**Kick-off: small camera quadcopter for college flying courses**

A regional education authority is tendering for a 2.5-inch-class quadcopter that students fly by its live camera picture. Its colleges lose craft to crashes, not wear, so the tender scores spares and repair as well as price. We expect 300 craft a year.

The craft must take the colleges' existing stock:
- Packs: three-cell, 11.1 V, 300 mAh, 25 g, 45 × 18 × 14 mm (±0.5 wide, ±0.3 high), long edges rounded 1 mm, XT30 plug rated 30 A peak.
- Propellers: 64 mm, three blades, on a 1.5 mm shaft and two M2 screws 5 mm apart. Each lifts 2 N for 14 mN·m at 40,000 rpm, our top speed.
- Cameras: 14 mm wide, analogue, one M2 thread each side.
- 868 MHz handsets and 5.8 GHz video goggles.

Targets:
- 90 g without pack.
- Payload 45 g: the pack, plus a data logger of up to 20 g on top.
- Lift at least four times the loaded weight.
- Cruise at 55 W, and 2.5 minutes on 80 % of a pack.
- Camera tilt set by hand, at least 20 to 40° up.
- Control and picture out to 200 m.
- Without pack, fits a 180 × 180 × 70 mm box with antennas on.
- Pack changed without tools; all four propellers changed in five minutes with hand tools.
- A 1 m fall onto turf costs propellers only.
- Dry outdoor flying in full sun, 0 to 30 °C.

Parts and labour should stay under €230. We are a print-and-assembly workshop with two assemblers. There is no budget for moulds at this volume, and our printers don't run rubber-like filament.

---

## What the craft has to carry and survive

I take x toward the tail and y to the right, from the middle of the four motors.

- **Lift.** Allowing 103 g for the craft, plus 45 g payload, it weighs 0.148 × 9.81 = 1.45 N. Four propellers lift 8 N, or 5.5 times that.
- **Hover.** Each propeller carries 0.36 N. Torque follows lift, so 14 × 0.36 / 2 = 2.5 mN·m.
- **Fall.** If 1 m of fall stops in 10 mm of turf, the mean deceleration is 100 g. The pack then pushes with 0.025 × 9.81 × 100 = 25 N.

## Propellers, and a wider front pair

| Choice | Option | Result |
|---|---|---|
| Propellers | Rings round each, 1 mm wall, 10 mm high, 67 mm mean diameter | About 2.1 g each in nylon, 8.5 g in all before spokes. Lost on mass, but students' hands and faces need them: release step 1, at the end |
| | **Open, with a pointed guard at each motor** | Modelled, but not for release. Propellers are the sacrificial part |
| Frame | Cut carbon plate | Lighter, but bought-in cutting, with separate seats and cradle. Lost on cost, but a fall on one motor calls for it: release step 2 |
| | **One printed lattice** | In the model only. Seats, pegs and cradle come free, and spares are made here |
| Boards | Both stacked on the frame | The 25.5 and 20 mm hole squares share no screws. The upper board would cover most of the motor joints |
| | **Power board on the frame, controller under the lid** | Chosen. Lifting the lid bares the solder joints |

The front motors stand at (-38, ±49.5), the rear ones at (38, ±44). The top plate lies at blade height, and its front bosses reach y = 13.3. The front blades come in to 49.5 − 31.9 = 17.6, a gap of 4.3 mm. At the rear pair's 44 they would hit the bosses. The plate's tail is only 7.6 mm to each side, so 44 leaves 4.5 mm there. Front and rear discs pass 12 mm apart.

## Turning the propellers at 40,000 rpm

Direct drive needs no gears. The winding has to suit both the pack and its plug:

- 3,600 rpm/V needs 40,000 / 3,600 = 11.1 V, which leaves nothing for resistance.
- 5,500 rpm/V gives 1.74 mN·m/A and runs up to about 45,000 rpm at full throttle. Four motors then take 4 × 14 × (45 / 40)² / 1.74 = 41 A, over the plug's peak.
- 4,500 rpm/V needs 8.9 V plus about 2 V of loss. With about 0.6 A of idle current it takes 14 / 2.12 + 0.6 = 7.2 A per motor, 29 A in all.

| Per rotor | Needed | Available |
|---|---|---|
| Lasting torque | 2.5 mN·m in hover | 6 mN·m |
| Torque for seconds | 14 mN·m | 20 mN·m |
| Current | 7.2 A | 10 A peak in the motor, 35 A transistors |
| Arm stress at 2 N lift | 11 MPa | about 40 MPa in ASA |

I choose a size 1206 brushless outrunner with two ball bearings 8.4 mm apart. The arm stress assumes that one 2.9 × 4.6 mm arm carries everything: 2 × 49 / 10.2 = 9.6 MPa, divided by 0.85 for its hollow core.

## A lattice frame and a 15 mm bay

Each motor pad is held by an arm to the middle, a brace to nose or tail, and an arc to its neighbour. The 32 mm power board sits cornerwise, so each edge faces a motor. A 1 mm floor shields its edges, and a 29 mm opening lets air reach its underside.

Four posts carry the top plate 15 mm above the frame. The plate is 3.6 mm thick, with screw heads sunk 2 mm. A 5 mm screw then has 3.4 mm in the post, instead of 1.4 mm. The pod's and tail holder's sleeves end 0.3 mm below the plate: at the bay's full 15 mm, a slightly tall print would hold the lid off its posts. The pod is screwed down at the nose; the tail holder keeps 0.3 mm of play.

## Holding a pack that students change

The pack slides from behind into a window 19 mm wide. Three sponge pads stand 1.5 mm into it and grip with an estimated 14 N, still to be tested. Full lift puts only 0.025 × 9.81 × 5.5 = 1.3 N on the pack.

A 1 m fall beats the pads by 11 N, so the pack slides forward. The pads spend its 0.25 J over 0.25 / 14 = 0.018 m. The craft itself moves 10 mm of that, so the pack slides about 8 mm toward the camera pod's back, 19 mm ahead. In a harder hit the pod stops the pack while the pads still hold it. Behind, a sprung catch rises 1.2 mm. The logger is taped to the block above the window.

## Camera, antennas and knocks

The camera pivots on its two side screws, whose squeeze holds the angle. Two flanks in the pod's floor stop it at 15 and 45°.

A quarter wave at 868 MHz is 300 / 868 / 4 = 0.086 m. Sleeved wire shortens it by about 5 %, so the control dipole's two arms need about 160 mm across the tail. The video antenna leans back 45° above it.

## What each piece is made of

Sun decides ASA for the large flat pieces. Those that take knocks or must spring want a tough material. With no soft filament, that is sintered nylon, which bends before it breaks.

| Piece | Material, process | What the process asks |
|---|---|---|
| Frame, until carbon replaces it | ASA, filament printed | Flat on the bed; braces wide enough for two beads along each side |
| Top plate | ASA, filament printed | Flat, counterbores up |
| Camera pod, nose bumper, battery bracket, tail holder, board bridge | PA12, powder printed, dyed | Openings that let powder out |
| Post (4) | Aluminium 6061-T6, turned, anodised | Round, bored through, tapped at both ends |
| Two circuit boards | FR4, etched, machine placed | Standard hole squares |

A mould at €6,000, for example, would add €20 to each craft in its first year. Printing avoids that and lets a college order one piece.

## Bought parts and wiring

Motors, propellers, camera, radio modules, antennas, plugs, inserts and 46 M2 screws are bought. Motor wires run along the arms under fabric tape. The 18 AWG battery lead rises behind a hook in the top plate to a plug tied upright on the bracket.

The video transmitter hangs under the plate's tail with its heat sink in the open. The flight controller holds it at 25 mW, in flight too. At full power in still air it may run 65 K warmer, near ASA's softening point: 95 °C on a 30 °C day, which would burn a finger. At 0.6 W instead of 1.3 W it runs 65 × 0.6 / 1.3 = 30 K above still air, so about 60 °C, still too hot to hold. The receiver lies on the frame, 1.9 mm below the heat sink; how warm it gets is to be tested.

## Building and mending it

1. Melt the inserts into the frame; screw on posts and motors.
2. Fit the power board with its capacitor, solder the motor and battery leads, and add the bridge.
3. Tape the leads. Slide the pod, with its camera, down the front posts and fit the bumper.
4. Stick down the receiver; slide the tail holder, with its dipole, down the rear posts.
5. Build up the lid. Hold it 20 mm high, plug in power and camera, and close four screws.
6. Plug in the radio, fit the video antenna, tie up the battery plug, and fit the propellers last.

Propellers come off with two screws each. For a motor change the battery plug's tie is cut, the video antenna drawn out, the radio plug pulled, the lid unscrewed and lifted, its power and camera plugs pulled, the arm's tape cut and three joints resoldered.

## Check against the brief

| Target | Verdict |
|---|---|
| 90 g without pack | **Missed**: about 103 g (prints 28, motors 30, screws and posts 15, boards 8, rest 22). See step 4 below |
| 45 g payload, lift four times weight | Met on the propeller's data, if the pack holds up: 5.5 times at 148 g. Four times needs only 34,000 rpm, but that takes 9.1 V at about 22 A, still to be measured on a stock pack |
| 40,000 rpm | Not expected at the nominal 11.1 V: it needs 10.9 V, which leaves 0.2 V for the sag of a small pack at 29 A. To be tested on a fresh one. A faster winding would overload the plug, so ask the authority whether a lower top speed will do |
| Plug's 30 A peak | To be tested: 29 A at 11.1 V. A fresh pack at 12.6 V could drive more, so a shunt measures the current and the flight controller takes the throttle back above 30 A |
| 55 W cruise | To be tested |
| 2.5 minutes | To be tested: 0.8 × 3.33 Wh / 55 W = 2.9 minutes |
| Tilt 20 to 40° | Met: 15 to 45° |
| 200 m range | To be tested, with the picture sent at 25 mW: step 3 |
| Box 180 × 180 × 70 mm | Met: about 146 × 163 × 60 mm. Rings of 68 mm outside diameter make it about 148 × 167 × 60 mm |
| Stock packs, propellers, cameras | Met: the largest pack leaves 0.5 mm in width and height, the motor has a 1.5 mm shaft and M2 threads 5 mm apart, and a 14 mm camera just fits between the pod's pads at its two screws |
| Stock handsets, goggles | Not shown: the bands match, but the receiver must also speak the handsets' protocol. Ask the colleges which it is before ordering |
| Pack without tools | To be tested: push in, press the catch to release. A pack about to enter the window has only 3 mm between its rear end and the video antenna's cap, its lower edge barely clears the mast, and its leads may need that room. If they do, the mast must stand further back |
| Propellers in five minutes | To be tested: eight screws |
| 1 m fall | **Missed** on one motor, otherwise to be tested: an arm alone carries 40 × 0.85 × 10.2 / 49 = 7 N there. Craft, pack and logger stopping on it bring up to 0.148 × 9.81 × 100 = 145 N, so expect it to break: step 2 |
| Sun, 0 to 30 °C | ASA serves the sun; for the nylon pieces that isn't shown, and needs the powder's weathering data. At 0 °C a pack sags more, so lift and flight time must be measured there too. To be tested: at 25 mW the transmitter's bare heat sink should reach about 60 °C in still air, and the sun may add to that: step 3 |
| €230 | Not costed, nor are the hours that 300 craft a year ask of the printers and two assemblers: work out both before release. Printed pieces without moulds, standard screws and direct drive serve it; the carbon frame and the rings add to it |

There is one more weak spot. The propellers reach 2.5 mm ahead of the nose bumper, so they meet a wall first. They would meet a student's hand or face first too, which I don't accept: step 1.

The model that follows has neither the rings nor the carbon frame yet. All four steps hold up its release:

1. Put a nylon ring round each propeller, stiff enough to stay off the blades when pushed and to outlast the 1 m fall. A 1 mm wall may be too soft for that, so the four may add more than 8.5 g even before spokes. Wall, spokes and fixing have to be worked out together with the frame of step 2.
2. Cut the frame from carbon plate, with arms sized for a loaded landing on one motor, and drop-test it with the rings on. That costs bought-in cutting and separate seats, cradle and nuts, as inserts can't be melted into carbon.
3. Put an airy guard round the heat sink, which the model lacks, to keep fingers off it. Then measure the sink and the receiver below it in the sun with the transmitter at 25 mW. Test the picture at 200 m at that power, and the control too, since a carbon frame can shield its dipole.
4. Weigh the changed craft, measure its cruise power and flight time, and ask the authority whether it may exceed 90 g. If 40,000 rpm is reached, fourfold lift allows 8 / (4 × 9.81) = 0.204 kg loaded, so 159 g without payload, but 55 W and 2.5 minutes may allow less.

design.py (build123d, millimetres) builds the pieces and their assembly, and ends with product, the parts list, where each made piece names the folder of its shop programs. Its other words: bodies: what moves as one, the first standing still; joins: how the copies of a body hold; joints: a tree, each at 0 in the pose drawn; holds_by: the pair that keeps a setting, or hand, or load; stops: copies that meet at the end of a range; cables: drawn only; order: each copy with the way it comes from, and how far; show: about six seconds of the product at work; in_place: wound, tied or threaded where it sits; yearly: how many are made in a year; spec: the ratings, loads, sizes and flows of such a product; drives: what moves each axis; tools: tool points with their payload; balances: it walks, flies, swims or balances. Part 1 of 2:

FILE: design.py
"""3D-printed 2.5 inch FPV quadcopter. The nose points to -x, the craft's left side is -y."""
import math

from build123d import *


# Heights above the table. The printed pieces share the craft's origin in plan, with z = 0 on their underside.
FRAME_Z, FRAME_T, BAY, PLATE_T = 2, 4.6, 15, 3.6
DECK = FRAME_Z + FRAME_T
PLATE_Z = DECK + BAY
PLATE_TOP = PLATE_Z + PLATE_T

# M2 fasteners. Where they clamp a print they are seated with 0.05 N m beyond the drag of their patch: 125 N, or 15 MPa under a wafer head
M2, M2_PITCH, M2_CLEAR, M2_CLOSE, HEAD_D, HEAD_H, HEAD_BORE = 2, 0.4, 2.4, 2.3, 3.8, 2, 4.4
WAFER_D, WAFER_H, SUNK_H, SUNK_RIM, SUNK_DROP = 4, 0.7, 1.2, 0.3, 0.2
COUNTERSINK_D = HEAD_D + 2 * (SUNK_RIM + SUNK_DROP)
INSERT_D, INSERT_H = 3, 3
LEAD_IN, PEG_D, PEG_H, PEG_HOLE = 0.3, 2.2, 1.2, 2.6  # the chamfer at a bore's mouth, and the pegs that place the motors and the bracket

# Places in plan; those with y > 0 have a mirror image
FRONT_MOTOR, REAR_MOTOR = (-38, 49.5), (38, 44)
FRONT_POST, REAR_POST = (-36.3, 10.2), (56.3, 6.4)
NOSE_SCREW = (-59.5, 4.5)
STACK_X = -3
ESC_PATTERN, FC_PATTERN = 25.5, 20  # the standard whoop and 20 x 20 board patterns
ESC_REACH = ESC_PATTERN / math.sqrt(2)
ESC_ENDS = [(STACK_X - ESC_REACH, 0), (STACK_X + ESC_REACH, 0)]
ESC_SIDES = [(STACK_X, -ESC_REACH), (STACK_X, ESC_REACH)]
FC_SCREWS = [(STACK_X + i * FC_PATTERN / 2, j * FC_PATTERN / 2) for i in (-1, 1) for j in (-1, 1)]

# Frame: members are arcs through three points
BRACE_W, STRUT_W, PAD_D, PAD_BORE, CORNER_R, TIP_R, BOSS_D = 2.9, 3.5, 15, 4.6, 1, 0.7, 7
FRONT_ARM = ((-37, 46), (-30, 20), (-21, 0))
REAR_ARM = ((35, 40.5), (23, 20.5), (19, 0))
FRONT_BRACE = ((-59.6, 9.4), (-46.8, 28), (-42.2, 46))
REAR_BRACE = ((39.5, 40), (43, 22), REAR_POST)
SIDE_ARC = ((-33, 48), (2, 37.3), (33, 45.8))
FRONT_STRUT = (FRONT_POST, (-15.5, 18), (-3.4, 36.5))
REAR_STRUT = ((-2.6, 37), (4.6, 21), (19.7, 9.2))
CROSS_BAR = ((-7.5, 25.5), (4, 19))
NOSE_X, NOSE_HALF, NOSE_BAR, SPINE_W, FORK_X = -62, 10.8, 5, 6.4, 46
GUARD = [(-7, -1.5), (-8.2, 1.8), (-11.2, 3.5), (-11.2, 4.5), (-6, 6.9), (0, 7.3)]  # from the front pad's middle
FLOOR_T, FLOOR_VENT, FLOOR = 1, 29, [(-21, 0), (-26, 13), (-15.5, 18), (-7.5, 25.5), (4.6, 20), (19.7, 9.2), (19, 0)]
CRADLE, SPINE_SLOT, SPINE_SLOT_W = (3, 3.4), ((23, 0), (44, 0)), 2.4
SOCKET_AT, SOCKET_D, SOCKET_BORE, SOCKET_H = (5.2, 19.9), 6.4, 4.7, 6.9
GUSSET_L, GUSSET_T = 6, 2

# Top plate
PLATE_FRONT, PLATE_BOSS_D, PLATE_SINK, PLATE_EDGE = -35.6, 6.2, 2, 0.5
PLATE_NECK = [(FRONT_POST[0], 13.1), (-26, 13.1)]
PLATE_WAIST = [(-26, 13.1), (-20, 15.3), (-15, 18.3), (-10, 19.5), (0.6, 19.5)]
PLATE_TAIL = [(0.6, 16.9), (5, 16), (12, 14), (19.5, 10.7), (27, 8.3), (36, 7.6)]
PLATE_WINDOW = [(-24.8, 0), (-23.4, 3.4), (-27.2, 9.6), (-33, 9.6)]
PLATE_SLOT = [(30.5, 2), (47, 2), (47, 4.7), (34, 4.7)]
HOOK_AT, EAR_AT, HOOK_D, HOOK_BORE = (0.6, -18.8), (3.6, 17.4), 6.6, 3.8
STRAP_SLOT_AT, STRAP_SLOT = (0, 8.4), (9, 2)
NOTCH_X, NOTCH_D = 53.3, 9.2
PLATE_RELIEF = [(-16.5, 4), (-11, 5.6), (10, 5.6)]  # under the bracket, whose three pegs find its edges

# Posts, each standing in a seat of the frame, with ends as broad as the screws' heads
POST_D, POST_THREAD, POST_DRILL, POST_CHAMFER, POST_PLAY, POST_SLEEVE = 4.5, 6, 1.6, 0.2, 0.5, 7
POST_SEAT_D, POST_SEAT, WAIST_D, POST_LAND, WAIST_SLOPE = 4.8, 0.6, 3.5, 2, 1
POST_L = BAY + POST_SEAT
SLEEVE_L = BAY - 0.3  # so that a tall print doesn't hold the top plate off its posts

# Camera and its pod; pod rows are height, front face, half width
PIVOT_X, PIVOT_Z, TILT, TILT_RANGE = -49.3, 17.8, 26, (15, 45)
CAMERA_W, CAMERA_FRONT, CAMERA_BACK, CAMERA_THREAD = 14, 4, 5, 3  # 14 mm nano camera
LENS_D, LENS_FRONT, LENS_BACK, LENS_NECK = 13, 12, 6.2, 10
POD_ROWS = [(0, -64.6, 10.8), (12.6, -64.6, 10.8), (18.6, -61, 10.8), (23.6, -57.7, 9.9), (25.2, -56.5, 9.3), (26.2, -55.4, 8.5), (26.6, -54.4, 7.6)]
POD_BACK, POD_CORNER, POD_WALL, POD_ROOF, POD_EDGE = -38.8, 2.2, 1.6, 1.6, 0.6
POD_SILL, POD_BROW, POD_FLOOR = 9, -51, 4.4
POD_SKIN, POD_POCKET = 1.2, [(-62.4, 1.2), (-41, 1.2), (-41, 19), (-49.5, 19), (-54, 8), (-62.4, 8)]  # in each cheek
POD_CORE_X, POD_CORE = -54.2, (4.4, 12, 2.6)  # under the floor
CAMERA_SEAT, CAMERA_PLAY, CAMERA_PAD = 8.8, 0.3, (7, 5)  # only the pads round the screws bear on the camera

# Nose bumper
BUMPER_X, BUMPER_END, BUMPER_HALF, BUMPER_PLAY = -64.2, -56, 9.4, 0.3
LOBE_AT, LOBE_D, LOBE_BORE, LOBE_Z = (-64.2, 6.3), 6.4, 2.4, 3.6

PACK_L = 45
TONGUE_T, TONGUE_D, TONGUE_SINK = 2.4, 7, 0.8
TONGUE_FRONT = [(-22, 3.3), (-14, 6), (-9.5, 7.2), (-6.5, 7.5), (-3.6, 8.3), (-1.9, 10.2), (-1.2, 12.8)]
TONGUE_REAR = [(7, 12.8), (8.6, 9.8), (10.5, 8.2)]
TONGUE_POCKET, TONGUE_SKIN = [(-13.4, 4.6), (-9, 5.8), (-2, 6.4), (6.8, 6.4)], 1.2
BRACKET_PEGS = [(PLATE_RELIEF[0][0] + PEG_HOLE / 2, 0), *[(PLATE_RELIEF[-1][0] - PEG_HOLE / 2, side * (PLATE_RELIEF[-1][1] - PEG_HOLE / 2)) for side in (-1, 1)]]
UPRIGHT_X, UPRIGHT_IN, UPRIGHT_OUT, PORTAL_R = (-1.2, 7), 9.5, 12.8, 1.2
WINDOW_X = sum(UPRIGHT_X) / 2
RIBS, RIB_OUT = [(4.2, 11), (11.8, 17.2)], 1
TIE_SLOT_AT, TIE_SLOT = (11, 15.2), (1.6, 3.2)
LINTEL_Z, LINTEL_T, BLOCK_W, BLOCK_TOP = 17.2, 1.8, 10.8, 26.2
GRIP, GRIP_SUNK, GRIP_PLAY, GRIP_Z = (6, 9, 3), 1.5, 0.2, 8
# A catch springs up behind the pack, and a finger presses it down; ahead, the pod's back stops the pack while the pads still hold it
CATCH_ROOT, CATCH_ARM, CATCH_T, CATCH_BARB, CATCH_RAMP = TONGUE_REAR[-1][0], (4.1, 6.9), 1, 1.2, 2.6
CATCH_X = WINDOW_X + PACK_L / 2 + 0.5

# Tail holder and antennas
TAIL_WEB, TAIL_WEB_W, TAIL_POCKET = (50, 58.5), 8, (6.8, 5.4, 10.8)
MAST_TIP, MAST_LEAN, MAST_D, MAST_ROOT, MAST_LENGTH, MAST_SLIT, MAST_GRIP, STEM_D = (59.4, 29.6), 45, 5.6, 7.2, 13, 1.3, 0.2, 2.2
CAP_D, CAP_H, CAP_CONE = 15, 10, 2.8
CLIP = [(57, 0), (66, 0), (66.4, 1.6), (67.2, 4), (67.2, 6.4), (62, 9.8), (57, 11)]
CLIP_W, CLIP_GAP, CLIP_MOUTH, CLIP_THROAT, CLIP_FLARE, CLIP_FACING = 18.6, 6.2, 1.9, 1.3, 15, -35
CLIP_SLIT, CLIP_SLIT_W = [(63.2, 5.4), (63.2, 7.3), (58.5, 9)], 0.6  # frees the upper jaw, so that it springs
DIPOLE_AT, DIPOLE_D, DIPOLE_SLEEVE, DIPOLE_TEE = (63.2, 0, 12), 2.2, 3, (3.6, 5)
STUB_D, STUB_L, STUB_BORE, STUB_BOSS = 3, 6, 3.2, 5  # the tee's stub keys the dipole; its bore passes a U.FL plug
DIPOLE_LEFT = [(0, -11, 0), (-1.7, -30.7, -1.2), (-3.7, -45.4, -3.1), (-4.7, -58.5, -3.8), (-6.7, -71, -6.9), (-8.7, -81, -9.2)]
DIPOLE_RIGHT = [(0, 11, 0), (1.6, 31, -0.8), (2.9, 46, -1), (4.1, 59, -1.2), (6, 69, -1.2), (11, 79.2, -1.2)]

# Motor, size 1206, from the frame's top face. Its foot has the standard 4 x M2 on a 9 circle.
BELL_D, BASE_D, BASE_H, FOOT_CIRCLE, MOTOR_H = 15.3, 14.6, 2.6, 9, 14.6
SLEEVE_Z, SLEEVE_T, RIM_TOP, BELL_HUB_D, BELL_HUB_Z, SPOKES, SPOKE_W = (3.4, 11.8), 0.5, 13, 8, 12, 4, 1.1
SHAFT_D, SHAFT_Z, GROOVE_D = 1.5, (-0.4, 18.6), 1.1
TUBE_D, TUBE_TOP, BEARING_D, BEARING_H, BEARING_Z = 5.2, 11, 4, 2, (0.6, 9)
STATOR_D, STATOR_Z, STATOR_H, TEETH, TOOTH_W, YOKE_D, SHOE_T = 12, 4.3, 6, 9, 1, 6.6, 0.6
COIL_W, COIL_END, MAGNETS, MAGNET_ARC, MAGNET_Z, AIR_GAP = 2.2, 1.2, 12, 24, (4, 10.8), 0.2
WASHER_T, CLIP_T = 0.2, 0.3
LEAD_D, LEAD_Z, LEAD_SLEEVE_END = 1, 1.2, 12.5
FOOT_SCREWS = PolarLocations(FOOT_CIRCLE / 2, 4, 45).locations
FOOT_VENTS = PolarLocations(FOOT_CIRCLE / 2 + 0.5, 3, 90, 270).locations

PACK_VOLTS, FULL_AMPS = 11.1, 7.2  # what one motor takes at full throttle

# Propeller of 2.5 inch, pitched 1.8 inch, on the standard T mount: a 1.5 shaft between two M2 screws 5 apart
HUB_D, HUB_H, HUB_SCREWS, HUB_HOLE, HUB_BORE, HUB_DRAFT, HUB_EDGE = 9.6, 5.4, 5, 2.2, 1.55, 1, 0.3
BLADES, TRAILING_EDGE, CAMBER = 3, 0.15, 0.04
AEROFOIL = [(0.03, 0.47), (0.1, 0.78), (0.3, 1), (0.6, 0.76), (0.85, 0.36), (1, 0)]  # share of the chord, share of the thickness
BLADE_ROWS = [  # radius; leading edge y, z; trailing edge y, z; thickness, which swells into the hub
    (3, 3.1, 3.6, -1.6, 1.2, 2.6), (5.5, 4.8, 4.3, -3, 1, 1.5), (8.5, 6.2, 4.8, -4.1, 0.8, 1.1), (12, 7.1, 4.8, -4.5, 0.6, 1),
    (15.5, 7.5, 4.8, -4.2, 0.6, 0.9), (19, 7.5, 4.6, -3.5, 0.7, 0.8), (22.5, 7.4, 4.2, -2.8, 0.9, 0.75), (26, 7, 3.6, -1.9, 1.1, 0.65),
    (29, 6.2, 3.1, -1, 1.3, 0.55), (31, 4.5, 2.5, -0.4, 1.35, 0.45), (31.9, 1.6, 1.75, 0, 1.4, 0.3)]

# Rotors: side, place, arm, where the leads leave, propeller's angle
ROTORS = {"front left": (-1, FRONT_MOTOR, FRONT_ARM, 78, 170), "front right": (1, FRONT_MOTOR, FRONT_ARM, -78, 158),
          "rear right": (1, REAR_MOTOR, REAR_ARM, -129, 79), "rear left": (-1, REAR_MOTOR, REAR_ARM, 129, 106)}
WIRE_TURN = {"front right": (-24.4, 11), "rear right": (15, 13), "rear left": (18.6, -10.8)}
SPARE_LOOP = [((-28.4, -13.8, 9), (0.6, 1, 0.2)), ((-23.8, -11.5, 11.3), (1, -0.2, 0.8)), ((-21.2, -13.6, 12.4), (0.3, -0.5, 0)), ((-17, -15.7, 11.7), (0.7, 0.1, -0.2))]
TAPE_T, TAPE_FRONT, TAPE_REAR = 0.3, (0.33, 0.54), (0.32, 0.46)  # shares of the arm's length, from the motor

# Boards
ESC_SIZE, ESC_T, ESC_LIFT, ESC_TURN, FC_SIZE, FC_T, FC_DROP = 32, 1.2, 2, 45, 28, 1, 3.4
GROMMET_D, GROMMET_NECK, GROMMET_LIP = 4.6, 3, 0.8
ESC_Z, FC_Z = DECK + ESC_LIFT, PLATE_Z - FC_DROP - FC_T
ESC_TOP, FC_TOP = ESC_Z + ESC_T, FC_Z + FC_T
PHASE_PADS = [(0.2, -14.4), (4.1, -14.4), (8, -14.4)]  # on the rear left edge; the other edges are turned copies
EDGE_TURN = {"rear left": 0, "rear right": 90, "front right": 180, "front left": 270}
BATTERY_PADS, CAPACITOR_PADS = [(-3.9, -13.8), (-8.2, -13.8)], [(-14.4, 3.1), (-10.9, 3.1)]  # plus, minus
BATTERY_HOLE, PHASE_HOLE, CAPACITOR_HOLE = 2, 1.1, 0.8
SH_H, SH_DEPTH, SH_PLUG, SH_PITCH, SH_GRIP, SIGNAL_D = 2.9, 4.25, 2, 1, 0.03, 0.7  # JST SH, side entry
ESC_SOCKET = (7, 90, 2.2)  # poles, the way its mouth faces, the mouth's distance from the board's middle
FC_SOCKETS = {name: (poles, facing, FC_SIZE / 2 - 0.7) for name, poles, facing in (("power", 7, 90), ("radio", 8, 180), ("camera", 3, 270), ("usb", 4, 0))}
CAPACITOR_AT, CAPACITOR_D, CAPACITOR_L, CAPACITOR_LEAD, GLUE_GAP = (-27.3, -5.5, 14.8), 8, 8, 0.6, 0.05

# Bridge over the power board
BRIDGE_TOP, BRIDGE_T, BRIDGE_BOSS = 15.2, 1.4, 6.2
BRIDGE_FOOT = 1  # over this height each boss is as narrow as its grommet, and clears the transistor beside it
BRIDGE_Z = ESC_TOP + GROMMET_LIP
BRIDGE_EDGE = [(-6.6, 0), (-6.6, 8), (-9.5, 12.5), (-5.2, 18), (-1, 18), (-1, 0)]

# Battery plug: XT30, 10.2 x 5.2 with pins 5 apart
PLUG_MOUTH, PLUG_FOOT, PLUG_TWIST = (2.6, -14.9, 58.8), (6.4, -19.9, 22.6), -14
XT30_W, XT30_T, XT30_L, XT30_DEEP, XT30_WALL, XT30_PITCH, XT30_PIN = 10.2, 5.2, 13, 6, 0.6, 5, 2
BATTERY_WIRE = 2.3  # 18 AWG in silicone
PLUG_ROWS = [(0.6, 11, 6), (12.6, 11, 6), (13.8, 11.4, 6.4), (15, 10.6, 6), (19.5, 9.9, 6), (32, 8.4, 5.6), (34, 7, 4.8), (36.6, 6.8, 4.6)]  # from the mouth: width, thickness
SLEEVE_RIB, SLEEVE_GROOVE = 1.2, 0.3
TIE_W, TIE_T, TIE_HEAD, TIE_LEAN, TIE_PITCH, TIE_GROOVE = 2.5, 0.8, 3.6, 14, 1.1, 0.3

# The video transmitter hangs under the tail of the top plate with its heat sink in the open; the receiver lies apart, on the frame's spine
VTX_X, RADIO_TIE_X, RX_X, RADIO_SKIN, PAD = (24.5, 44.5), 41.5, (24, 41), 0.25, (16, 6, 1)
VTX_W, VTX_H, RX_W, RX_H, MODULE_BOARD, MODULE_ENDS, UFL_D, UFL_H, COAX_D = 13, 3.4, 11, 3.2, 1, (4.6, 2.4), 2, 1.4, 1.1
SINK_L, SINK_H, SINK_BASE, FINS, FIN_T = 13, 4, 0.8, 5, 0.5
VTX_L, RX_L = VTX_X[1] - VTX_X[0], RX_X[1] - RX_X[0]

UP = (Align.CENTER, Align.CENTER, Align.MIN)
DOWN = (Align.CENTER, Align.CENTER, Align.MAX)


def both(point):
    return [(point[0], -point[1]), point]


def whole(half):
    """A half outline and its mirror image, as one loop."""
    return half + [(x, -y) for x, y in half[::-1] if y]


def outline(points):
    """The points of a loop, anticlockwise."""
    area = sum(a[0] * b[1] - a[1] * b[0] for a, b in zip(points, points[1:] + points[:1]))
    return points if area > 0 else points[::-1]


def bar(a, b, width):
    """A straight member with round ends."""
    return SlotCenterPoint(((a[0] + b[0]) / 2, (a[1] + b[1]) / 2), b, width, mode=Mode.PRIVATE)


def rod(a, b, d):
    return Solid.make_cylinder(d / 2, (Vector(b) - Vector(a)).length, Plane(a, z_dir=Vector(b) - Vector(a)))


def insert_hole(depth=None):
    """The insert stops on a shoulder, and the screw runs on."""
    CounterSinkHole(INSERT_D / 2, INSERT_D / 2 + LEAD_IN, INSERT_H, 90)
    Hole(M2_CLEAR / 2, depth)


def peg_body():
    with BuildPart(mode=Mode.PRIVATE) as peg:
        Cylinder(PEG_D / 2, PEG_H, align=UP)
        chamfer(peg.edges().group_by(Axis.Z)[-1], LEAD_IN)
    return peg.part


def sleeve_bore():
    """What a printed sleeve leaves free to slide down a post."""
    bore = (POST_D + POST_PLAY) / 2
    with BuildPart(mode=Mode.PRIVATE) as room:
        Cylinder(bore, SLEEVE_L, align=UP)
        Cone(bore + LEAD_IN, bore, 2 * LEAD_IN, align=UP)
    return room.part


def motor_foot(name):
    side, (x, y), _, leads, _ = ROTORS[name]
    return Pos(x, side * y) * Rot(0, 0, leads)


def arm_line(name):
    side, _, arm, _, _ = ROTORS[name]
    return Edge.make_three_point_arc(*[(x, side * y) for x, y in arm])


def mast_plane():
    """At the tip of the antenna socket, z along the antenna."""
    lean = math.radians(MAST_LEAN)
    return Plane((MAST_TIP[0], 0, MAST_TIP[1]), x_dir=(0, 1, 0), z_dir=(math.sin(lean), 0, math.cos(lean)))


def stub_way():
    """From the dipole's middle along the stub of its tee."""
    return Vector(-1, 0, 0).rotate(Axis.Y, -CLIP_FACING)


def plug_plane():
    """At the battery plug's mouth, z out of it, x along its width."""
    axis = (Vector(PLUG_MOUTH) - Vector(PLUG_FOOT)).normalized()
    wide = Vector(1, 0, 0).rotate(Axis.Z, PLUG_TWIST)
    return Plane(PLUG_MOUTH, x_dir=wide - axis * wide.dot(axis), z_dir=axis)


# ---------------------------------------------------------------- printed pieces

def make_frame():
    rail_y, peg = NOSE_HALF - BRACE_W / 2, peg_body()
    with BuildPart() as frame:
        with BuildSketch():
            for member in (FRONT_ARM, REAR_ARM, FRONT_BRACE, REAR_BRACE, SIDE_ARC, FRONT_STRUT, REAR_STRUT):
                SlotArc(Edge.make_three_point_arc(*member), STRUT_W if member == FRONT_STRUT else BRACE_W)
            for a, b in (CROSS_BAR, ((NOSE_X + BRACE_W, rail_y), (FRONT_POST[0], rail_y)), ((FORK_X, 1), REAR_POST)):
                add(bar(a, b, BRACE_W))
            add(bar(ESC_SIDES[1], (STACK_X, CROSS_BAR[0][1] - 3), BRACE_W))
            for (x, y), way in ((FRONT_MOTOR, 1), (REAR_MOTOR, -1)):
                guard = [(x + way * u, y + v) for u, v in GUARD]
                with BuildLine():
                    ThreePointArc(*guard[:3])
                    Line(guard[2], guard[3])
                    ThreePointArc(*guard[3:])
                    Polyline(guard[5], (x, y), guard[0])
                make_face()
            with Locations(FRONT_MOTOR, REAR_MOTOR):
                Circle(PAD_D / 2)
            with Locations(FRONT_POST, REAR_POST, SOCKET_AT, ESC_SIDES[1], *ESC_ENDS):
                Circle(BOSS_D / 2)
            mirror(about=Plane.XZ)
            with Locations((NOSE_X + NOSE_BAR / 2, 0)):
                Rectangle(NOSE_BAR, 2 * NOSE_HALF)
            add(bar(ESC_ENDS[1], (FORK_X, 0), SPINE_W))
            add(bar(ESC_ENDS[0], (CAPACITOR_AT[0] - 1, 0), STRUT_W))
            for post in (FRONT_POST, REAR_POST):
                add(bar(*both(post), BRACE_W))
            offset(amount=CORNER_R)
            offset(amount=-CORNER_R - TIP_R)
            offset(amount=TIP_R)
        extrude(amount=FRAME_T)
        with BuildSketch():  # the floor shields the power board's edges, and lets air reach its underside
            Polygon(*outline(whole(FLOOR)), align=None)
            with Locations((STACK_X, 0)):
                Circle(FLOOR_VENT / 2, mode=Mode.SUBTRACT)
        extrude(amount=FLOOR_T)
        with Locations((CAPACITOR_AT[0], 0, FRAME_T)):  # the capacitor's cradle
            Box(*CRADLE, CAPACITOR_AT[2] - DECK, align=UP)
        with Locations(Pos(CAPACITOR_AT[0], 0, CAPACITOR_AT[2] - FRAME_Z) * Rot(90, 0, 0)):
            Cylinder(CAPACITOR_D / 2 + GLUE_GAP, CAPACITOR_L, mode=Mode.SUBTRACT)
        for foot, head in zip(*map(both, CROSS_BAR)):  # a gusset braces each socket along its cross bar
            along = (Vector(foot) - Vector(head)).normalized()
            with BuildSketch(Plane((*head, FRAME_T), x_dir=along, z_dir=along.cross(Axis.Z.direction))):
                Polygon((0, 0), (GUSSET_L, 0), (1, SOCKET_H - 1), (0, SOCKET_H - 1), align=None)
            extrude(amount=GUSSET_T / 2, both=True)
        with Locations(Pos(Z=FRAME_T)), Locations(*both(SOCKET_AT)):
            Cylinder(SOCKET_D / 2, SOCKET_H, align=UP)
            Cylinder(SOCKET_BORE / 2, SOCKET_H, align=UP, mode=Mode.SUBTRACT)
        with BuildSketch():
            for name in ROTORS:
                with Locations(motor_foot(name)):
                    Circle(PAD_BORE / 2)
                    with Locations(*FOOT_SCREWS):
                        Circle(M2_CLEAR / 2)
                    with Locations(FOOT_VENTS[1], Rot(0, 0, 180) * FOOT_VENTS[1]):  # let air through the motor's foot
                        Circle(PEG_HOLE / 2)
            add(bar(*SPINE_SLOT, SPINE_SLOT_W))
            with Locations(*both(NOSE_SCREW)):
                Circle(M2_CLEAR / 2)
        extrude(amount=FRAME_T, mode=Mode.SUBTRACT)
        with Locations(Pos(Z=FRAME_T)):
            with Locations(*both(FRONT_POST), *both(REAR_POST)):
                CounterBoreHole(M2_CLOSE / 2, POST_SEAT_D / 2, POST_SEAT)
                Cone(POST_SEAT_D / 2, POST_SEAT_D / 2 + LEAD_IN, LEAD_IN, align=DOWN, mode=Mode.SUBTRACT)
            with Locations(*ESC_ENDS, *ESC_SIDES):
                insert_hole()
            with Locations(*map(motor_foot, ROTORS)), Locations(FOOT_VENTS[0], FOOT_VENTS[-1]):
                add(peg)
    return frame.part


def make_top_plate():
    with BuildPart() as plate:
        with BuildSketch():
            with BuildLine():
                Polyline((PLATE_FRONT, 0), (PLATE_FRONT, FRONT_POST[1]), *PLATE_NECK)
                Spline(*PLATE_WAIST, tangents=[(1, 0), (1, 0)])
                Line(PLATE_WAIST[-1], PLATE_TAIL[0])
                Spline(*PLATE_TAIL, tangents=[(1, -0.15), (1, 0)])
                Polyline(PLATE_TAIL[-1], (REAR_POST[0], PLATE_TAIL[-1][1]), (REAR_POST[0], 0), (PLATE_FRONT, 0))
            make_face()
            with Locations((NOTCH_X, 0)):
                Circle(NOTCH_D / 2, mode=Mode.SUBTRACT)
            with Locations(FRONT_POST, REAR_POST):
                Circle(PLATE_BOSS_D / 2)
            mirror(about=Plane.XZ)
            with Locations(HOOK_AT, EAR_AT):
                Circle(HOOK_D / 2)
        extrude(amount=PLATE_T)
        fillet(plate.edges().group_by(Axis.Z)[-1], PLATE_EDGE)
        with BuildSketch(), Locations(HOOK_AT):  # the left ear is an open hook; the battery lead rises just behind it
            Circle(HOOK_BORE / 2)
            with Locations((0, HOOK_BORE / 2)):
                Rectangle(HOOK_D, HOOK_D, align=(Align.MIN, Align.MAX))
        extrude(amount=PLATE_T, mode=Mode.SUBTRACT)
        with BuildSketch() as openings:
            Polygon(*outline(whole(PLATE_WINDOW)), align=None)
            fillet(openings.vertices(), 1.8)
        extrude(amount=PLATE_T, mode=Mode.SUBTRACT)
        with BuildSketch() as relief:
            Polygon(*outline(whole(PLATE_RELIEF)), align=None)
            fillet(relief.vertices(), PEG_HOLE / 2)
        extrude(amount=PLATE_T, mode=Mode.SUBTRACT)
        with BuildSketch() as slots:
            Polygon(*PLATE_SLOT, align=None)
            fillet(slots.vertices(), 0.5)
            with Locations(STRAP_SLOT_AT):  # for a battery strap, when the bracket is off
                SlotOverall(*STRAP_SLOT)
            mirror(about=Plane.XZ)
        extrude(amount=PLATE_T, mode=Mode.SUBTRACT)
        with Locations(Pos(Z=PLATE_T)):
            with Locations(*both(FRONT_POST), *both(REAR_POST)):
                CounterBoreHole(M2_CLOSE / 2, HEAD_BORE / 2, PLATE_SINK)
            with Locations(*FC_SCREWS):
                CounterSinkHole(M2_CLEAR / 2, COUNTERSINK_D / 2, counter_sink_angle=90)
            with Locations(*ESC_ENDS):
                insert_hole()
    return plate.part


def under_camera(tilt, ahead):
    """A point (x, z) of the pod that the camera's underside touches at this tilt."""
    point = (Pos(PIVOT_X, 0, PIVOT_Z - DECK) * Rot(0, tilt, 0) * Pos(-ahead, 0, -CAMERA_W / 2)).position
    return point.X, point.Z


def make_camera_pod():
    height, front, half = POD_ROWS[-1][0], POD_ROWS[0][1], CAMERA_W / 2 + CAMERA_PLAY
    roof, (low, high), bore = height - POD_ROOF, TILT_RANGE, sleeve_bore()
    with BuildPart() as pod:
        for z, nose, wide in POD_ROWS:
            with BuildSketch(Plane.XY.offset(z)) as row:
                with Locations(((nose + POD_BACK) / 2, 0)):
                    Rectangle(POD_BACK - nose, 2 * wide)
                fillet(row.vertices().group_by(Axis.X)[0], POD_CORNER)
        loft(ruled=True)
        fillet(pod.faces().sort_by(Axis.X)[-1].edges().filter_by_position(Axis.Z, 1, height + 1), POD_EDGE)
        with BuildSketch() as sleeves:
            with Locations(FRONT_POST):
                Circle(POST_SLEEVE / 2)
            with Locations((FRONT_POST[0], NOSE_HALF)):
                Rectangle(POST_SLEEVE + 2, NOSE_HALF - half, align=Align.MAX)
            fillet(sleeves.vertices().filter_by_position(Axis.Y, NOSE_HALF - 0.1, NOSE_HALF + 0.1).sort_by(Axis.X)[1], POD_CORNER)
            mirror(about=Plane.XZ)
        extrude(amount=SLEEVE_L)
        with BuildPart(mode=Mode.SUBTRACT):  # the camera's room, open below and behind
            with BuildSketch(Plane.YZ.offset(front + POD_WALL)):
                Polygon((-half, 0), (half, 0), (half, roof - 1), (half - 1, roof), (1 - half, roof), (-half, roof - 1), align=None)
            extrude(amount=POD_BACK - front - POD_WALL)
            with BuildSketch(Plane.XZ):  # the floor rises to a ridge, whose two flanks end the camera's tilt
                ridge = CAMERA_W / 2 * math.tan(math.radians(high - low) / 2)
                heel, toe = under_camera(high, -CAMERA_BACK), under_camera(low, CAMERA_FRONT + 0.5)
                Polygon((front, 0), (heel[0], 0), heel, under_camera(low, ridge), toe, (toe[0] - 1, POD_FLOOR), (front, POD_FLOOR), align=None)
            extrude(amount=half, both=True, mode=Mode.SUBTRACT)
        with BuildPart(mode=Mode.SUBTRACT):  # the lens window runs up the slanted face into the roof; the camera goes in through it
            with BuildSketch(Plane.YZ.offset(front)), Locations((0, POD_SILL + height / 2)):
                RectangleRounded(2 * half, height, 3)
            extrude(amount=POD_BROW - front)
            with BuildSketch(), Locations((POD_BROW - height / 2, 0)):
                RectangleRounded(height, 2 * half, 5)
            extrude(amount=height, mode=Mode.INTERSECT)
        for side in (-1, 1):  # the cheeks are thin shells that give in a crash, with a boss at the pivot
            with BuildSketch(Plane.XZ.offset(side * half)) as pocket:
                Polygon(*POD_POCKET, align=None)
                with Locations((PIVOT_X, PIVOT_Z - DECK)):
                    Circle(CAMERA_PAD[0] / 2 + 0.2, mode=Mode.SUBTRACT)
                fillet(pocket.vertices(), 0.8)
            extrude(amount=side * (NOSE_HALF - POD_SKIN - half), mode=Mode.SUBTRACT)
        with Locations(*both(FRONT_POST)):
            add(bore, mode=Mode.SUBTRACT)
            with Locations((0, 0, SLEEVE_L)):
                Cylinder(PLATE_BOSS_D / 2 + POST_PLAY, height, align=UP, mode=Mode.SUBTRACT)
        with Locations((POD_CORE_X, 0)):
            Box(*POD_CORE, align=UP, mode=Mode.SUBTRACT)
        with Locations(Rot(180, 0, 0)), Locations(*both(NOSE_SCREW)):
            insert_hole(POD_FLOOR + 1)
        for side in (-1, 1):
            with Locations(Plane((PIVOT_X, side * half, PIVOT_Z - DECK), z_dir=(0, -side, 0))):
                Cone(CAMERA_PAD[0] / 2, CAMERA_PAD[1] / 2, CAMERA_PLAY, align=UP)
            with Locations(Plane((PIVOT_X, side * NOSE_HALF, PIVOT_Z - DECK), z_dir=(0, side, 0))):
                CounterBoreHole(M2_CLEAR / 2, HEAD_BORE / 2, NOSE_HALF - CAMERA_SEAT, NOSE_HALF)
    return pod.part


def make_nose_bumper():
    with BuildPart() as bumper:
        with BuildSketch(), Locations(((BUMPER_X + BUMPER_END) / 2, 0)):
            RectangleRounded(BUMPER_END - BUMPER_X, 2 * BUMPER_HALF, 1)
        extrude(amount=DECK)
        with BuildSketch(Plane.XY.offset(LOBE_Z)), Locations(*both(LOBE_AT)):
            Circle(LOBE_D / 2)
        extrude(amount=DECK - LOBE_Z)
        with Locations((NOSE_X - BUMPER_PLAY, 0, FRAME_Z)):  # the frame's nose lies in this step
            Box(BUMPER_END - BUMPER_X, 2 * NOSE_HALF, FRAME_T, align=(Align.MIN, Align.CENTER, Align.MIN), mode=Mode.SUBTRACT)
        with Locations(Pos(-0.4, 0, DECK)), Locations(*both(LOBE_AT)):
            Hole(LOBE_BORE / 2, DECK - LOBE_Z)
        with Locations(Rot(180, 0, 0)), Locations(*both(NOSE_SCREW)):
            CounterSinkHole(M2_CLEAR / 2, COUNTERSINK_D / 2, counter_sink_angle=90)
    return bumper.part


def grip_places():
    """The backs of the three pads in the bracket, z toward the pack."""
    sides = [Plane((WINDOW_X, side * (UPRIGHT_IN + GRIP_SUNK), GRIP_Z), x_dir=(1, 0, 0), z_dir=(0, -side, 0)) for side in (-1, 1)]
    return [plane.location for plane in (*sides, Plane((WINDOW_X, 0, LINTEL_Z + GRIP_SUNK), x_dir=(1, 0, 0), z_dir=(0, 0, -1)))]


def make_battery_bracket():
    (x0, x1), (inner, outer), peg = UPRIGHT_X, CATCH_ARM, peg_body()
    shoulder, leaf = LINTEL_Z + LINTEL_T, TONGUE_T - CATCH_T
    with BuildPart() as bracket:
        with BuildSketch():
            with BuildLine():
                Spline(*TONGUE_FRONT)
                Line(TONGUE_FRONT[-1], TONGUE_REAR[0])
                Spline(*TONGUE_REAR)
                Polyline(TONGUE_REAR[-1], (CATCH_ROOT, 0), ESC_ENDS[0], TONGUE_FRONT[0])
            make_face()
            mirror(about=Plane.XZ)
            add(bar((CATCH_ROOT, 0), ESC_ENDS[1], TONGUE_D))
            with Locations(ESC_ENDS[0]):
                Circle(TONGUE_D / 2)
        extrude(amount=TONGUE_T)
        with BuildSketch() as pocket:
            Polygon(*outline(whole(TONGUE_POCKET)), align=None)
            fillet(pocket.vertices(), 1)
        extrude(amount=TONGUE_T - TONGUE_SKIN, mode=Mode.SUBTRACT)
        with BuildSketch(Plane.YZ.offset(x0)) as portal:
            Polygon(*[(y, z) for z, y in whole([(TONGUE_SKIN, UPRIGHT_OUT), (shoulder, UPRIGHT_OUT), (shoulder, BLOCK_W / 2), (BLOCK_TOP, BLOCK_W / 2)])], align=None)
            with Locations((0, TONGUE_T)):
                Rectangle(2 * UPRIGHT_IN, LINTEL_Z - TONGUE_T, align=(Align.CENTER, Align.MIN), mode=Mode.SUBTRACT)
            fillet(portal.vertices().filter_by_position(Axis.Y, TONGUE_T, shoulder), PORTAL_R)
        extrude(amount=x1 - x0)
        top = bracket.faces().sort_by(Axis.Z)[-1]
        fillet(top.edges() + bracket.edges().filter_by(Axis.Z).filter_by_position(Axis.Z, shoulder + PORTAL_R, BLOCK_TOP), 0.5)
        with Locations((x1, 0, (shoulder + BLOCK_TOP) / 2 + 0.3)):  # the block is hollow from behind
            Box(x1 - x0 - TONGUE_SKIN, BLOCK_W - 2 * TONGUE_SKIN, BLOCK_TOP - shoulder - 3, align=(Align.MAX, Align.CENTER, Align.CENTER), mode=Mode.SUBTRACT)
        for low, high in RIBS:
            with BuildPart() as ribs:
                with Locations(*[(WINDOW_X, side * (UPRIGHT_IN + UPRIGHT_OUT) / 2, low) for side in (-1, 1)]):
                    Box(x1 - x0 + 2 * RIB_OUT, UPRIGHT_OUT - UPRIGHT_IN, high - low, align=UP)
                ends = ribs.faces().filter_by(Plane.YZ).edges()
                chamfer(ends - ends.filter_by(lambda edge: abs(edge.center().Y) > UPRIGHT_OUT - 0.1), RIB_OUT - 0.1)
        with Locations(*[(WINDOW_X, side * TIE_SLOT_AT[0], TIE_SLOT_AT[1]) for side in (-1, 1)]):
            Box(2 * (x1 - x0), *TIE_SLOT, mode=Mode.SUBTRACT)
        with Locations(*grip_places()):
            Box(GRIP[0] + GRIP_PLAY, GRIP[1] + GRIP_PLAY, GRIP[2], align=UP, mode=Mode.SUBTRACT)
        with BuildPart():  # the catch: two leaves beside the rear screw, joined by the barb
            with BuildSketch(Plane.XZ):
                tip = CATCH_X + CATCH_RAMP
                Polygon((CATCH_ROOT - 1, leaf - 1), (CATCH_ROOT + 0.5, leaf), (tip, leaf + 0.2), (tip, TONGUE_T), (CATCH_X + 0.4, TONGUE_T + CATCH_BARB),
                        (CATCH_X, TONGUE_T + CATCH_BARB), (CATCH_X, TONGUE_T), (CATCH_ROOT - 1, TONGUE_T), align=None)
            extrude(amount=outer, both=True)
            with BuildSketch():
                add(bar((0, 0), (CATCH_X - inner - 1, 0), 2 * inner))
            extrude(amount=TONGUE_T, mode=Mode.SUBTRACT)
        with Locations(Pos(Z=TONGUE_T)), Locations(*ESC_ENDS):
            CounterBoreHole(M2_CLOSE / 2, HEAD_BORE / 2, TONGUE_SINK, TONGUE_T)
        with Locations(Rot(180, 0, 0)), Locations(*BRACKET_PEGS):
            add(peg)
    return bracket.part


def make_tail_holder():
    mast, bore = Plane(Pos(Z=-DECK) * mast_plane().location), sleeve_bore()
    seat, (tee_d, _) = (DIPOLE_AT[0], DIPOLE_AT[2] - DECK), DIPOLE_TEE
    stub = Plane((seat[0], 0, seat[1]), z_dir=stub_way())
    with BuildPart() as holder:
        with Locations(mast):
            Cone(MAST_ROOT / 2, MAST_D / 2, MAST_LENGTH, align=DOWN)
        with BuildSketch(Plane.XY.offset(BAY)), Locations((NOTCH_X, 0)):  # it rises through the top plate's notch
            Rectangle(NOTCH_D + 2, NOTCH_D, align=(Align.MAX, Align.CENTER))
            Circle(NOTCH_D / 2 - 0.3, mode=Mode.SUBTRACT)
        extrude(amount=BAY, both=True, mode=Mode.SUBTRACT)
        with BuildSketch():
            with Locations(*both(REAR_POST)):
                Circle(POST_SLEEVE / 2)
            with Locations((sum(TAIL_WEB) / 2, 0)):
                RectangleRounded(TAIL_WEB[1] - TAIL_WEB[0], TAIL_WEB_W, 1)
        extrude(amount=SLEEVE_L)
        with BuildPart():  # two jaws clip the dipole on either side of its tee, through a flared throat
            with BuildSketch(Plane.XZ):
                Polygon(*CLIP, align=None)
                for a, b in zip(CLIP_SLIT, CLIP_SLIT[1:]):
                    add(bar(a, b, CLIP_SLIT_W), mode=Mode.SUBTRACT)
                with Locations(seat):
                    Circle(DIPOLE_D / 2, mode=Mode.SUBTRACT)
                    flare = (CLIP_THROAT + BAY, CLIP_MOUTH / 2 + BAY * math.tan(math.radians(CLIP_FLARE)))
                    Polygon(*outline(whole([(0, CLIP_MOUTH / 2), (CLIP_THROAT, CLIP_MOUTH / 2), flare])), rotation=CLIP_FACING, align=None, mode=Mode.SUBTRACT)
            extrude(amount=CLIP_W / 2, both=True)
            with Locations((TAIL_WEB[1], 0)):
                Box(BAY, CLIP_GAP, BAY, align=(Align.MIN, Align.CENTER, Align.MIN), mode=Mode.SUBTRACT)
        with Locations(stub.offset(tee_d / 2 + 0.2)):
            Cylinder(STUB_BOSS / 2, STUB_L, align=UP)
            Cylinder(STUB_BORE / 2, STUB_L + 0.5, align=UP, mode=Mode.SUBTRACT)
            Cone(STUB_BORE / 2 + LEAD_IN, STUB_BORE / 2, LEAD_IN, align=UP, mode=Mode.SUBTRACT)
        with Locations((TAIL_WEB[0], 0, 0)):  # the dipole's coax drops through this pocket to the receiver
            Box(*TAIL_POCKET, align=(Align.MIN, Align.CENTER, Align.MIN), mode=Mode.SUBTRACT)
        with Locations(*both(REAR_POST)):
            add(bore, mode=Mode.SUBTRACT)
        with Locations(mast):  # the coax is laid in through the slit; the bore squeezes the stem's soft jacket
            Cylinder((STEM_D - MAST_GRIP) / 2, MAST_LENGTH + 2, align=DOWN, mode=Mode.SUBTRACT)
            Cone((STEM_D - MAST_GRIP) / 2, STEM_D / 2 + LEAD_IN, 2 * LEAD_IN, align=DOWN, mode=Mode.SUBTRACT)
            Box(MAST_SLIT, MAST_ROOT, MAST_LENGTH + 2, align=(Align.CENTER, Align.MIN, Align.MAX), mode=Mode.SUBTRACT)
    return holder.part


def make_board_bridge():
    height = BRIDGE_TOP - BRIDGE_Z
    with BuildPart() as bridge:
        with BuildSketch(Plane.XY.offset(height)):
            Polygon(*outline(whole(BRIDGE_EDGE)), align=None)
        extrude(amount=-BRIDGE_T)
        with Locations(*ESC_SIDES):
            Cylinder(GROMMET_D / 2, BRIDGE_FOOT, align=UP)
            with Locations((0, 0, BRIDGE_FOOT)):
                Cylinder(BRIDGE_BOSS / 2, height - BRIDGE_FOOT, align=UP)
            Hole(M2_CLEAR / 2)
    return bridge.part


# ---------------------------------------------------------------- the turned post, and the boards

def make_post():
    with BuildPart() as post:
        with BuildSketch(Plane.XZ):
            end = [(0, 0), (POST_D / 2 - POST_CHAMFER, 0), (POST_D / 2, POST_CHAMFER), (POST_D / 2, POST_LAND), (WAIST_D / 2, POST_LAND + WAIST_SLOPE)]
            Polygon(*end, *[(r, POST_L - z) for r, z in end[::-1]], align=None)
        revolve(axis=Axis.Z)
        Hole(POST_DRILL / 2)
        with Locations((0, 0, 0), (0, 0, POST_L - POST_THREAD)):
            Cylinder(M2 / 2, POST_THREAD, align=UP, mode=Mode.SUBTRACT)
    return post.part


def bare_board(size, pattern, thickness, holes=()):
    with BuildPart() as board:
        with BuildSketch():
            RectangleRounded(size, size, (size - pattern) / 2)
            with GridLocations(pattern, pattern, 2, 2):
                Circle(GROMMET_NECK / 2, mode=Mode.SUBTRACT)
            for at, d in holes:
                with Locations(at):
                    Circle(d / 2, mode=Mode.SUBTRACT)
        extrude(amount=thickness)
    return board.part


def phase_pads(name):
    return [Vector(pad).rotate(Axis.Z, EDGE_TURN[name]) for pad in PHASE_PADS]


def make_power_board():
    holes = [(pad, PHASE_HOLE) for name in ROTORS for pad in phase_pads(name)]
    holes += [(pad, BATTERY_HOLE) for pad in BATTERY_PADS] + [(pad, CAPACITOR_HOLE) for pad in CAPACITOR_PADS]
    return bare_board(ESC_SIZE, ESC_PATTERN, ESC_T, holes)


def make_flight_controller():
    return bare_board(FC_SIZE, FC_PATTERN, FC_T)


# ---------------------------------------------------------------- the bought motor, part by part

def ring(outer, inner, low, high):
    with BuildPart() as piece:
        with BuildSketch(Plane.XY.offset(low)):
            Circle(outer / 2)
            Circle(inner / 2, mode=Mode.SUBTRACT)
        extrude(amount=high - low)
    return piece.part


def make_motor_base():
    with BuildPart() as base:
        Cylinder(BASE_D / 2, BASE_H, align=UP)
        chamfer(base.edges().filter_by(GeomType.CIRCLE), 0.3)
        Cylinder(TUBE_D / 2, TUBE_TOP, align=UP)
        Cylinder(TUBE_D / 2 + 0.4, STATOR_Z, align=UP)
        Hole(BEARING_D / 2 - 0.4)
        Cylinder(BEARING_D / 2, BEARING_Z[0] + BEARING_H, align=UP, mode=Mode.SUBTRACT)
        with Locations((0, 0, BEARING_Z[1])):
            Cylinder(BEARING_D / 2, BEARING_H, align=UP, mode=Mode.SUBTRACT)
        with Locations(*FOOT_SCREWS):
            Hole(M2 / 2)
        with Locations(*FOOT_VENTS):
            Hole(PEG_HOLE / 2)
        with Locations((FOOT_CIRCLE / 2, 0, LEAD_Z - LEAD_D / 2 - 0.1)):
            Box(BASE_D, 3 * LEAD_D + 0.2, BASE_H, align=(Align.MIN, Align.CENTER, Align.MIN), mode=Mode.SUBTRACT)
    return base.part


def make_stator():
    with BuildPart() as stator:
        with BuildSketch(Plane.XY.offset(STATOR_Z)):
            Circle(STATOR_D / 2)
            Circle(STATOR_D / 2 - SHOE_T, mode=Mode.SUBTRACT)
            with PolarLocations(STATOR_D / 2, TEETH, 180 / TEETH):
                Rectangle(3 * SHOE_T, 0.9, mode=Mode.SUBTRACT)
            with PolarLocations(0, TEETH):
                Rectangle(STATOR_D / 2 - SHOE_T / 2, TOOTH_W, align=(Align.MIN, Align.CENTER))
            Circle(YOKE_D / 2)
            Circle(TUBE_D / 2, mode=Mode.SUBTRACT)
        extrude(amount=STATOR_H)
    return stator.part


def make_winding():
    inner, outer, low = YOKE_D / 2 + 0.1, STATOR_D / 2 - SHOE_T - 0.15, STATOR_Z - COIL_END
    with BuildPart() as coil:
        with BuildSketch(Plane.YZ.offset(inner)), Locations((0, STATOR_Z + STATOR_H / 2)):
            SlotOverall(STATOR_H + 2 * COIL_END, COIL_W, rotation=90)
            Rectangle(TOOTH_W, STATOR_H, mode=Mode.SUBTRACT)
        extrude(amount=outer - inner)
    star_point = ring(2 * outer - 1, 2 * outer - 2.2, low - 0.1, low + 0.5)
    with BuildPart() as winding:
        add(star_point)
        with PolarLocations(0, TEETH):
            add(coil.part)
    return winding.part


def make_lead_sleeve():
    with BuildPart() as sleeve:
        with BuildSketch(Plane.YZ.offset(BASE_D / 2)), Locations((0, LEAD_Z)):
            SlotOverall(3 * LEAD_D + 1.4, 2 * LEAD_Z - 0.2)
            RectangleRounded(3 * LEAD_D + 0.2, LEAD_D + 0.2, 0.4, mode=Mode.SUBTRACT)
        extrude(amount=LEAD_SLEEVE_END - BASE_D / 2)
    return sleeve.part


def make_bell_top():
    rim, bore, hub, top = BELL_D / 2, BELL_D / 2 - SLEEVE_T, BELL_HUB_D / 2, SLEEVE_Z[1]
    with BuildPart() as bell:
        with BuildSketch(Plane.XZ):
            Polygon((SHAFT_D / 2, TUBE_TOP), (1.1, TUBE_TOP), (1.1, BELL_HUB_Z), (bore - 0.7, BELL_HUB_Z), (bore - 0.7, MAGNET_Z[1]),
                    (bore, MAGNET_Z[1]), (bore, top), (rim, top), (rim, RIM_TOP - 0.5), (rim - 0.6, RIM_TOP), (bore - 0.7, RIM_TOP),
                    (hub, MOTOR_H - 0.8), (hub, MOTOR_H), (SHAFT_D / 2, MOTOR_H), align=None)
        revolve(axis=Axis.Z)
        with BuildSketch(Plane.XY.offset(BELL_HUB_Z)) as vents:
            Circle(bore - 0.8)
            Circle(hub + 0.1, mode=Mode.SUBTRACT)
            with PolarLocations(0, SPOKES):
                Rectangle(rim, SPOKE_W, align=(Align.MIN, Align.CENTER), mode=Mode.SUBTRACT)
            fillet(vents.vertices(), 0.6)
        extrude(amount=MOTOR_H, mode=Mode.SUBTRACT)
        with Locations(*both((0, HUB_SCREWS / 2))):
            Hole(M2 / 2, 2 * MOTOR_H)
    return bell.part


def make_magnet():
    inner = STATOR_D / 2 + AIR_GAP
    with BuildPart() as magnet:
        with BuildSketch(Plane.XZ), Locations((inner, MAGNET_Z[0])):
            Rectangle(BELL_D / 2 - SLEEVE_T - inner, MAGNET_Z[1] - MAGNET_Z[0], align=Align.MIN)
        revolve(axis=Axis.Z, revolution_arc=MAGNET_ARC)
    return magnet.part


def make_shaft():
    groove = ring(SHAFT_D + 1, GROOVE_D, BEARING_Z[0] - WASHER_T - CLIP_T, BEARING_Z[0] - WASHER_T)
    with BuildPart() as shaft:
        with Locations((0, 0, SHAFT_Z[0])):
            Cylinder(SHAFT_D / 2, SHAFT_Z[1] - SHAFT_Z[0], align=UP)
        chamfer(shaft.edges().filter_by(GeomType.CIRCLE), 0.2)
        add(groove, mode=Mode.SUBTRACT)
    return shaft.part


def make_shaft_clip():
    with BuildPart() as clip:
        with BuildSketch(Plane.XY.offset(BEARING_Z[0] - WASHER_T - CLIP_T)):
            Circle(1.4)
            Circle(GROOVE_D / 2, mode=Mode.SUBTRACT)
            Rectangle(2, GROOVE_D - 0.2, align=(Align.MIN, Align.CENTER), mode=Mode.SUBTRACT)
        extrude(amount=CLIP_T)
    return clip.part


# ---------------------------------------------------------------- other bought pieces

def blade_section(radius, lead_y, lead_z, trail_y, trail_z, thick):
    """A cambered aerofoil with a round nose and a thin trailing edge."""
    nose, chord = Vector(lead_y, lead_z), Vector(trail_y - lead_y, trail_z - lead_z)
    up = chord.cross(Axis.Z.direction).normalized()
    skin = lambda side: [nose + chord * share + up * (4 * CAMBER * chord.length * share * (1 - share) + side * max(full * thick, TRAILING_EDGE * share) / 2) for share, full in AEROFOIL]
    with BuildSketch(Plane.YZ.offset(radius)) as section:
        with BuildLine():
            Spline(*skin(1)[::-1], nose, *skin(-1))
            Line(skin(-1)[-1], skin(1)[-1])
        make_face()
    return section.sketch


def make_propeller_ccw():
    with BuildPart() as blade:
        loft([blade_section(*row) for row in BLADE_ROWS])
    with BuildPart() as propeller:
        with BuildSketch():
            Circle(HUB_D / 2)
        extrude(amount=HUB_H, taper=HUB_DRAFT)
        fillet(propeller.edges().group_by(Axis.Z)[-1], HUB_EDGE)
        with PolarLocations(0, BLADES):
            add(blade.part)
        with Locations(Rot(180, 0, 0)):
            CounterSinkHole(HUB_BORE / 2, HUB_BORE / 2 + LEAD_IN, HUB_H, 90)
        with Locations(*both((0, HUB_SCREWS / 2))):
            Hole(HUB_HOLE / 2)
    return propeller.part


def make_propeller_cw():
    other_hand = make_propeller_ccw()
    with BuildPart() as propeller:
        mirror(other_hand, Plane.XZ)
    return propeller.part


def make_grip_pad():
    with BuildPart() as pad:
        Box(*GRIP, align=UP)
        fillet(pad.edges().filter_by(Axis.Y).group_by(Axis.Z)[-1], GRIP[2] - GRIP_SUNK)
    return pad.part

def make_camera():
    """Looks along z, and tilts about y."""
    with BuildPart() as camera:
        with BuildSketch(Plane.XY.offset(-CAMERA_BACK)):
            RectangleRounded(CAMERA_W, CAMERA_W, 1.5)
        extrude(amount=CAMERA_BACK + CAMERA_FRONT)
        with BuildSketch(Plane.XZ):
            neck, rim, lock = LENS_NECK / 2, LENS_D / 2, LENS_BACK + 1.4
            Polygon((0, CAMERA_FRONT), (neck, CAMERA_FRONT), (neck, LENS_BACK), (rim, LENS_BACK), (rim, lock), (rim - 0.4, lock), (rim - 0.4, lock + 0.5),
                    (rim, lock + 0.5), (rim, LENS_FRONT - 0.4), (rim - 0.4, LENS_FRONT), (neck, LENS_FRONT), (neck - 0.5, LENS_FRONT - 0.5), (0, LENS_FRONT - 0.5), align=None)
        revolve(axis=Axis.Z)
        with Locations((0, 0, LENS_FRONT - 0.5)):
            Cone(neck - 1, neck - 3, 0.5, align=UP)
        for side in (-1, 1):
            with Locations(Plane((0, side * CAMERA_W / 2, 0), z_dir=(0, side, 0))):
                Cylinder(M2 / 2, CAMERA_THREAD, align=DOWN, mode=Mode.SUBTRACT)
    return camera.part


def xt30_face(width, thick):
    """Round at one end and square at the other, so that it mates one way only."""
    with BuildSketch() as face:
        Rectangle(width, thick)
        fillet(face.vertices().group_by(Axis.X)[0], thick / 2 - 0.3)
        fillet(face.vertices().group_by(Axis.X)[-1], thick / 8)
    return face.sketch


def make_battery_plug():
    outside, mouth = xt30_face(XT30_W, XT30_T), xt30_face(XT30_W - 2 * XT30_WALL, XT30_T - 2 * XT30_WALL)
    with BuildPart() as plug:
        extrude(outside, XT30_L, dir=(0, 0, -1))
        extrude(mouth, XT30_DEEP, dir=(0, 0, -1), mode=Mode.SUBTRACT)
        with Locations((0, 0, -1.2)), GridLocations(XT30_PITCH, 0, 2, 1):
            Cylinder(XT30_PIN / 2, XT30_DEEP, align=DOWN)
            Box(XT30_PIN, 0.3, 3, align=DOWN, mode=Mode.SUBTRACT)
            Box(0.3, XT30_PIN, 3, align=DOWN, mode=Mode.SUBTRACT)
    return plug.part


def sleeve_body():
    rows = [Pos(Z=-depth) * xt30_face(width, thick) for depth, width, thick in PLUG_ROWS]
    with BuildPart() as body:
        loft(rows, ruled=True)
    return body.part


def make_plug_sleeve():
    body, plug = sleeve_body(), xt30_face(XT30_W, XT30_T)
    upper, lower = [(Pos(Z=-depth) * xt30_face(width, thick)).edges() for depth, width, thick in PLUG_ROWS[4:6]]
    lines = [Edge.make_line(a @ share, b @ share) for a, b in zip(upper, lower) for count in [round(a.length / SLEEVE_RIB)] for share in [(k + 0.5) / count for k in range(count)]]
    with BuildPart() as sleeve:
        add(body)
        add([rod(line @ 0.04, line @ 0.96, SLEEVE_GROOVE) for line in lines], mode=Mode.SUBTRACT)  # fine ribs below the tie
        extrude(plug, XT30_L, dir=(0, 0, -1), mode=Mode.SUBTRACT)
        for depth, width in ((XT30_L, XT30_PITCH + XT30_PIN + 0.6), (PLUG_ROWS[-1][0], 2 * BATTERY_WIRE + 1)):
            with BuildSketch(Plane.XY.offset(-depth)):
                SlotOverall(width, BATTERY_WIRE + 1.2)
        loft(mode=Mode.SUBTRACT)
    return sleeve.part


def hull(points):
    """The convex outline round a set of points."""
    def chain(run):
        kept = []
        for p in run:
            while len(kept) > 1 and (kept[-1][0] - kept[-2][0]) * (p[1] - kept[-2][1]) - (kept[-1][1] - kept[-2][1]) * (p[0] - kept[-2][0]) <= 0.02:
                kept.pop()
            kept.append(p)
        return kept[:-1]
    return chain(sorted(points)) + chain(sorted(points, reverse=True))


def tie(plane, loop, head, ribbed=False):
    """A cable tie pulled tight round a loop of points."""
    with BuildPart() as strap:
        with BuildSketch(plane):
            Polygon(*loop, align=None)
            back = offset(amount=TIE_T).face().outer_wire()
            if ribbed:
                count = round(back.length / TIE_PITCH)
                with Locations(*back.positions([k / count for k in range(count)])):
                    Circle(TIE_GROOVE / 2, mode=Mode.SUBTRACT)
            with Locations(head):
                RectangleRounded(TIE_HEAD, TIE_HEAD, 0.5)
            Polygon(*loop, align=None, mode=Mode.SUBTRACT)
        extrude(amount=TIE_W)
    return strap.part


def make_plug_tie():
    """Runs through the slot in the bracket's left upright, and round the plug."""
    plane = Plane(Pos(0, -TIE_SLOT_AT[0], PLATE_TOP + TIE_SLOT_AT[1]) * Rot(-TIE_LEAN, 0, 0) * Pos(0, -TIE_T / 2, -TIE_W / 2))
    sleeve = plane.location.inverse() * plug_plane().location * sleeve_body()
    cuts = [section(sleeve, Plane.XY.offset(z)) for z in (0, TIE_W)]
    points = [(p.X, p.Y) for cut in cuts for edge in cut.edges() for p in edge.positions([k / 4 for k in range(4)])]
    front, rear = UPRIGHT_X[0] - RIB_OUT - 0.1, UPRIGHT_X[1] + RIB_OUT + 0.1
    points += [(front, 0), (front, -2), (rear, 0)]
    return tie(plane, hull(points), (rear + TIE_HEAD / 2 + 0.2, 0), ribbed=True)


def make_radio_sleeve():
    """Shrunk round the receiver; it leaves the antenna socket free."""
    half = [(0, RX_W / 2), (MODULE_BOARD, RX_W / 2), (RX_H, RX_W / 2 - 1)]
    with BuildPart() as sleeve:
        with BuildSketch(Plane.YZ.offset(MODULE_ENDS[0] - RX_L / 2)):
            inside = Polygon(*outline([(y, z) for z, y in whole(half)]), align=None)
            offset(amount=RADIO_SKIN)
            add(inside, mode=Mode.SUBTRACT)
        extrude(amount=RX_L - MODULE_ENDS[0])
    return sleeve.part


def make_radio_tie():
    """Round the top plate's middle rib, the transmitter and its heat sink."""
    rib, top = PLATE_SLOT[0][1], PLATE_Z - PAD[2]
    half = [(top - VTX_H - SINK_H, VTX_W / 2), (top, VTX_W / 2), (PLATE_Z - 0.4, rib + 1.6), (PLATE_TOP, rib)]
    return tie(Plane.YZ.offset(RADIO_TIE_X), outline([(y, z) for z, y in whole(half)]), (VTX_W / 2 + TIE_HEAD / 2, half[0][0] + 1))


def radio_module(length, width, height):
    """A small board under its shield can, with a U.FL antenna socket at its front end."""
    with BuildPart() as module:
        Box(length, width, MODULE_BOARD, align=UP)
        with Locations(((MODULE_ENDS[0] - MODULE_ENDS[1]) / 2, 0)):
            Box(length - sum(MODULE_ENDS), width - 2, height, align=UP)
        with Locations(antenna_socket(length)):
            Cylinder(UFL_D / 2, UFL_H)
    return module.part


def antenna_socket(length):
    return Pos(MODULE_ENDS[0] - UFL_D / 2 - 0.3 - length / 2, 0, MODULE_BOARD + UFL_H / 2)
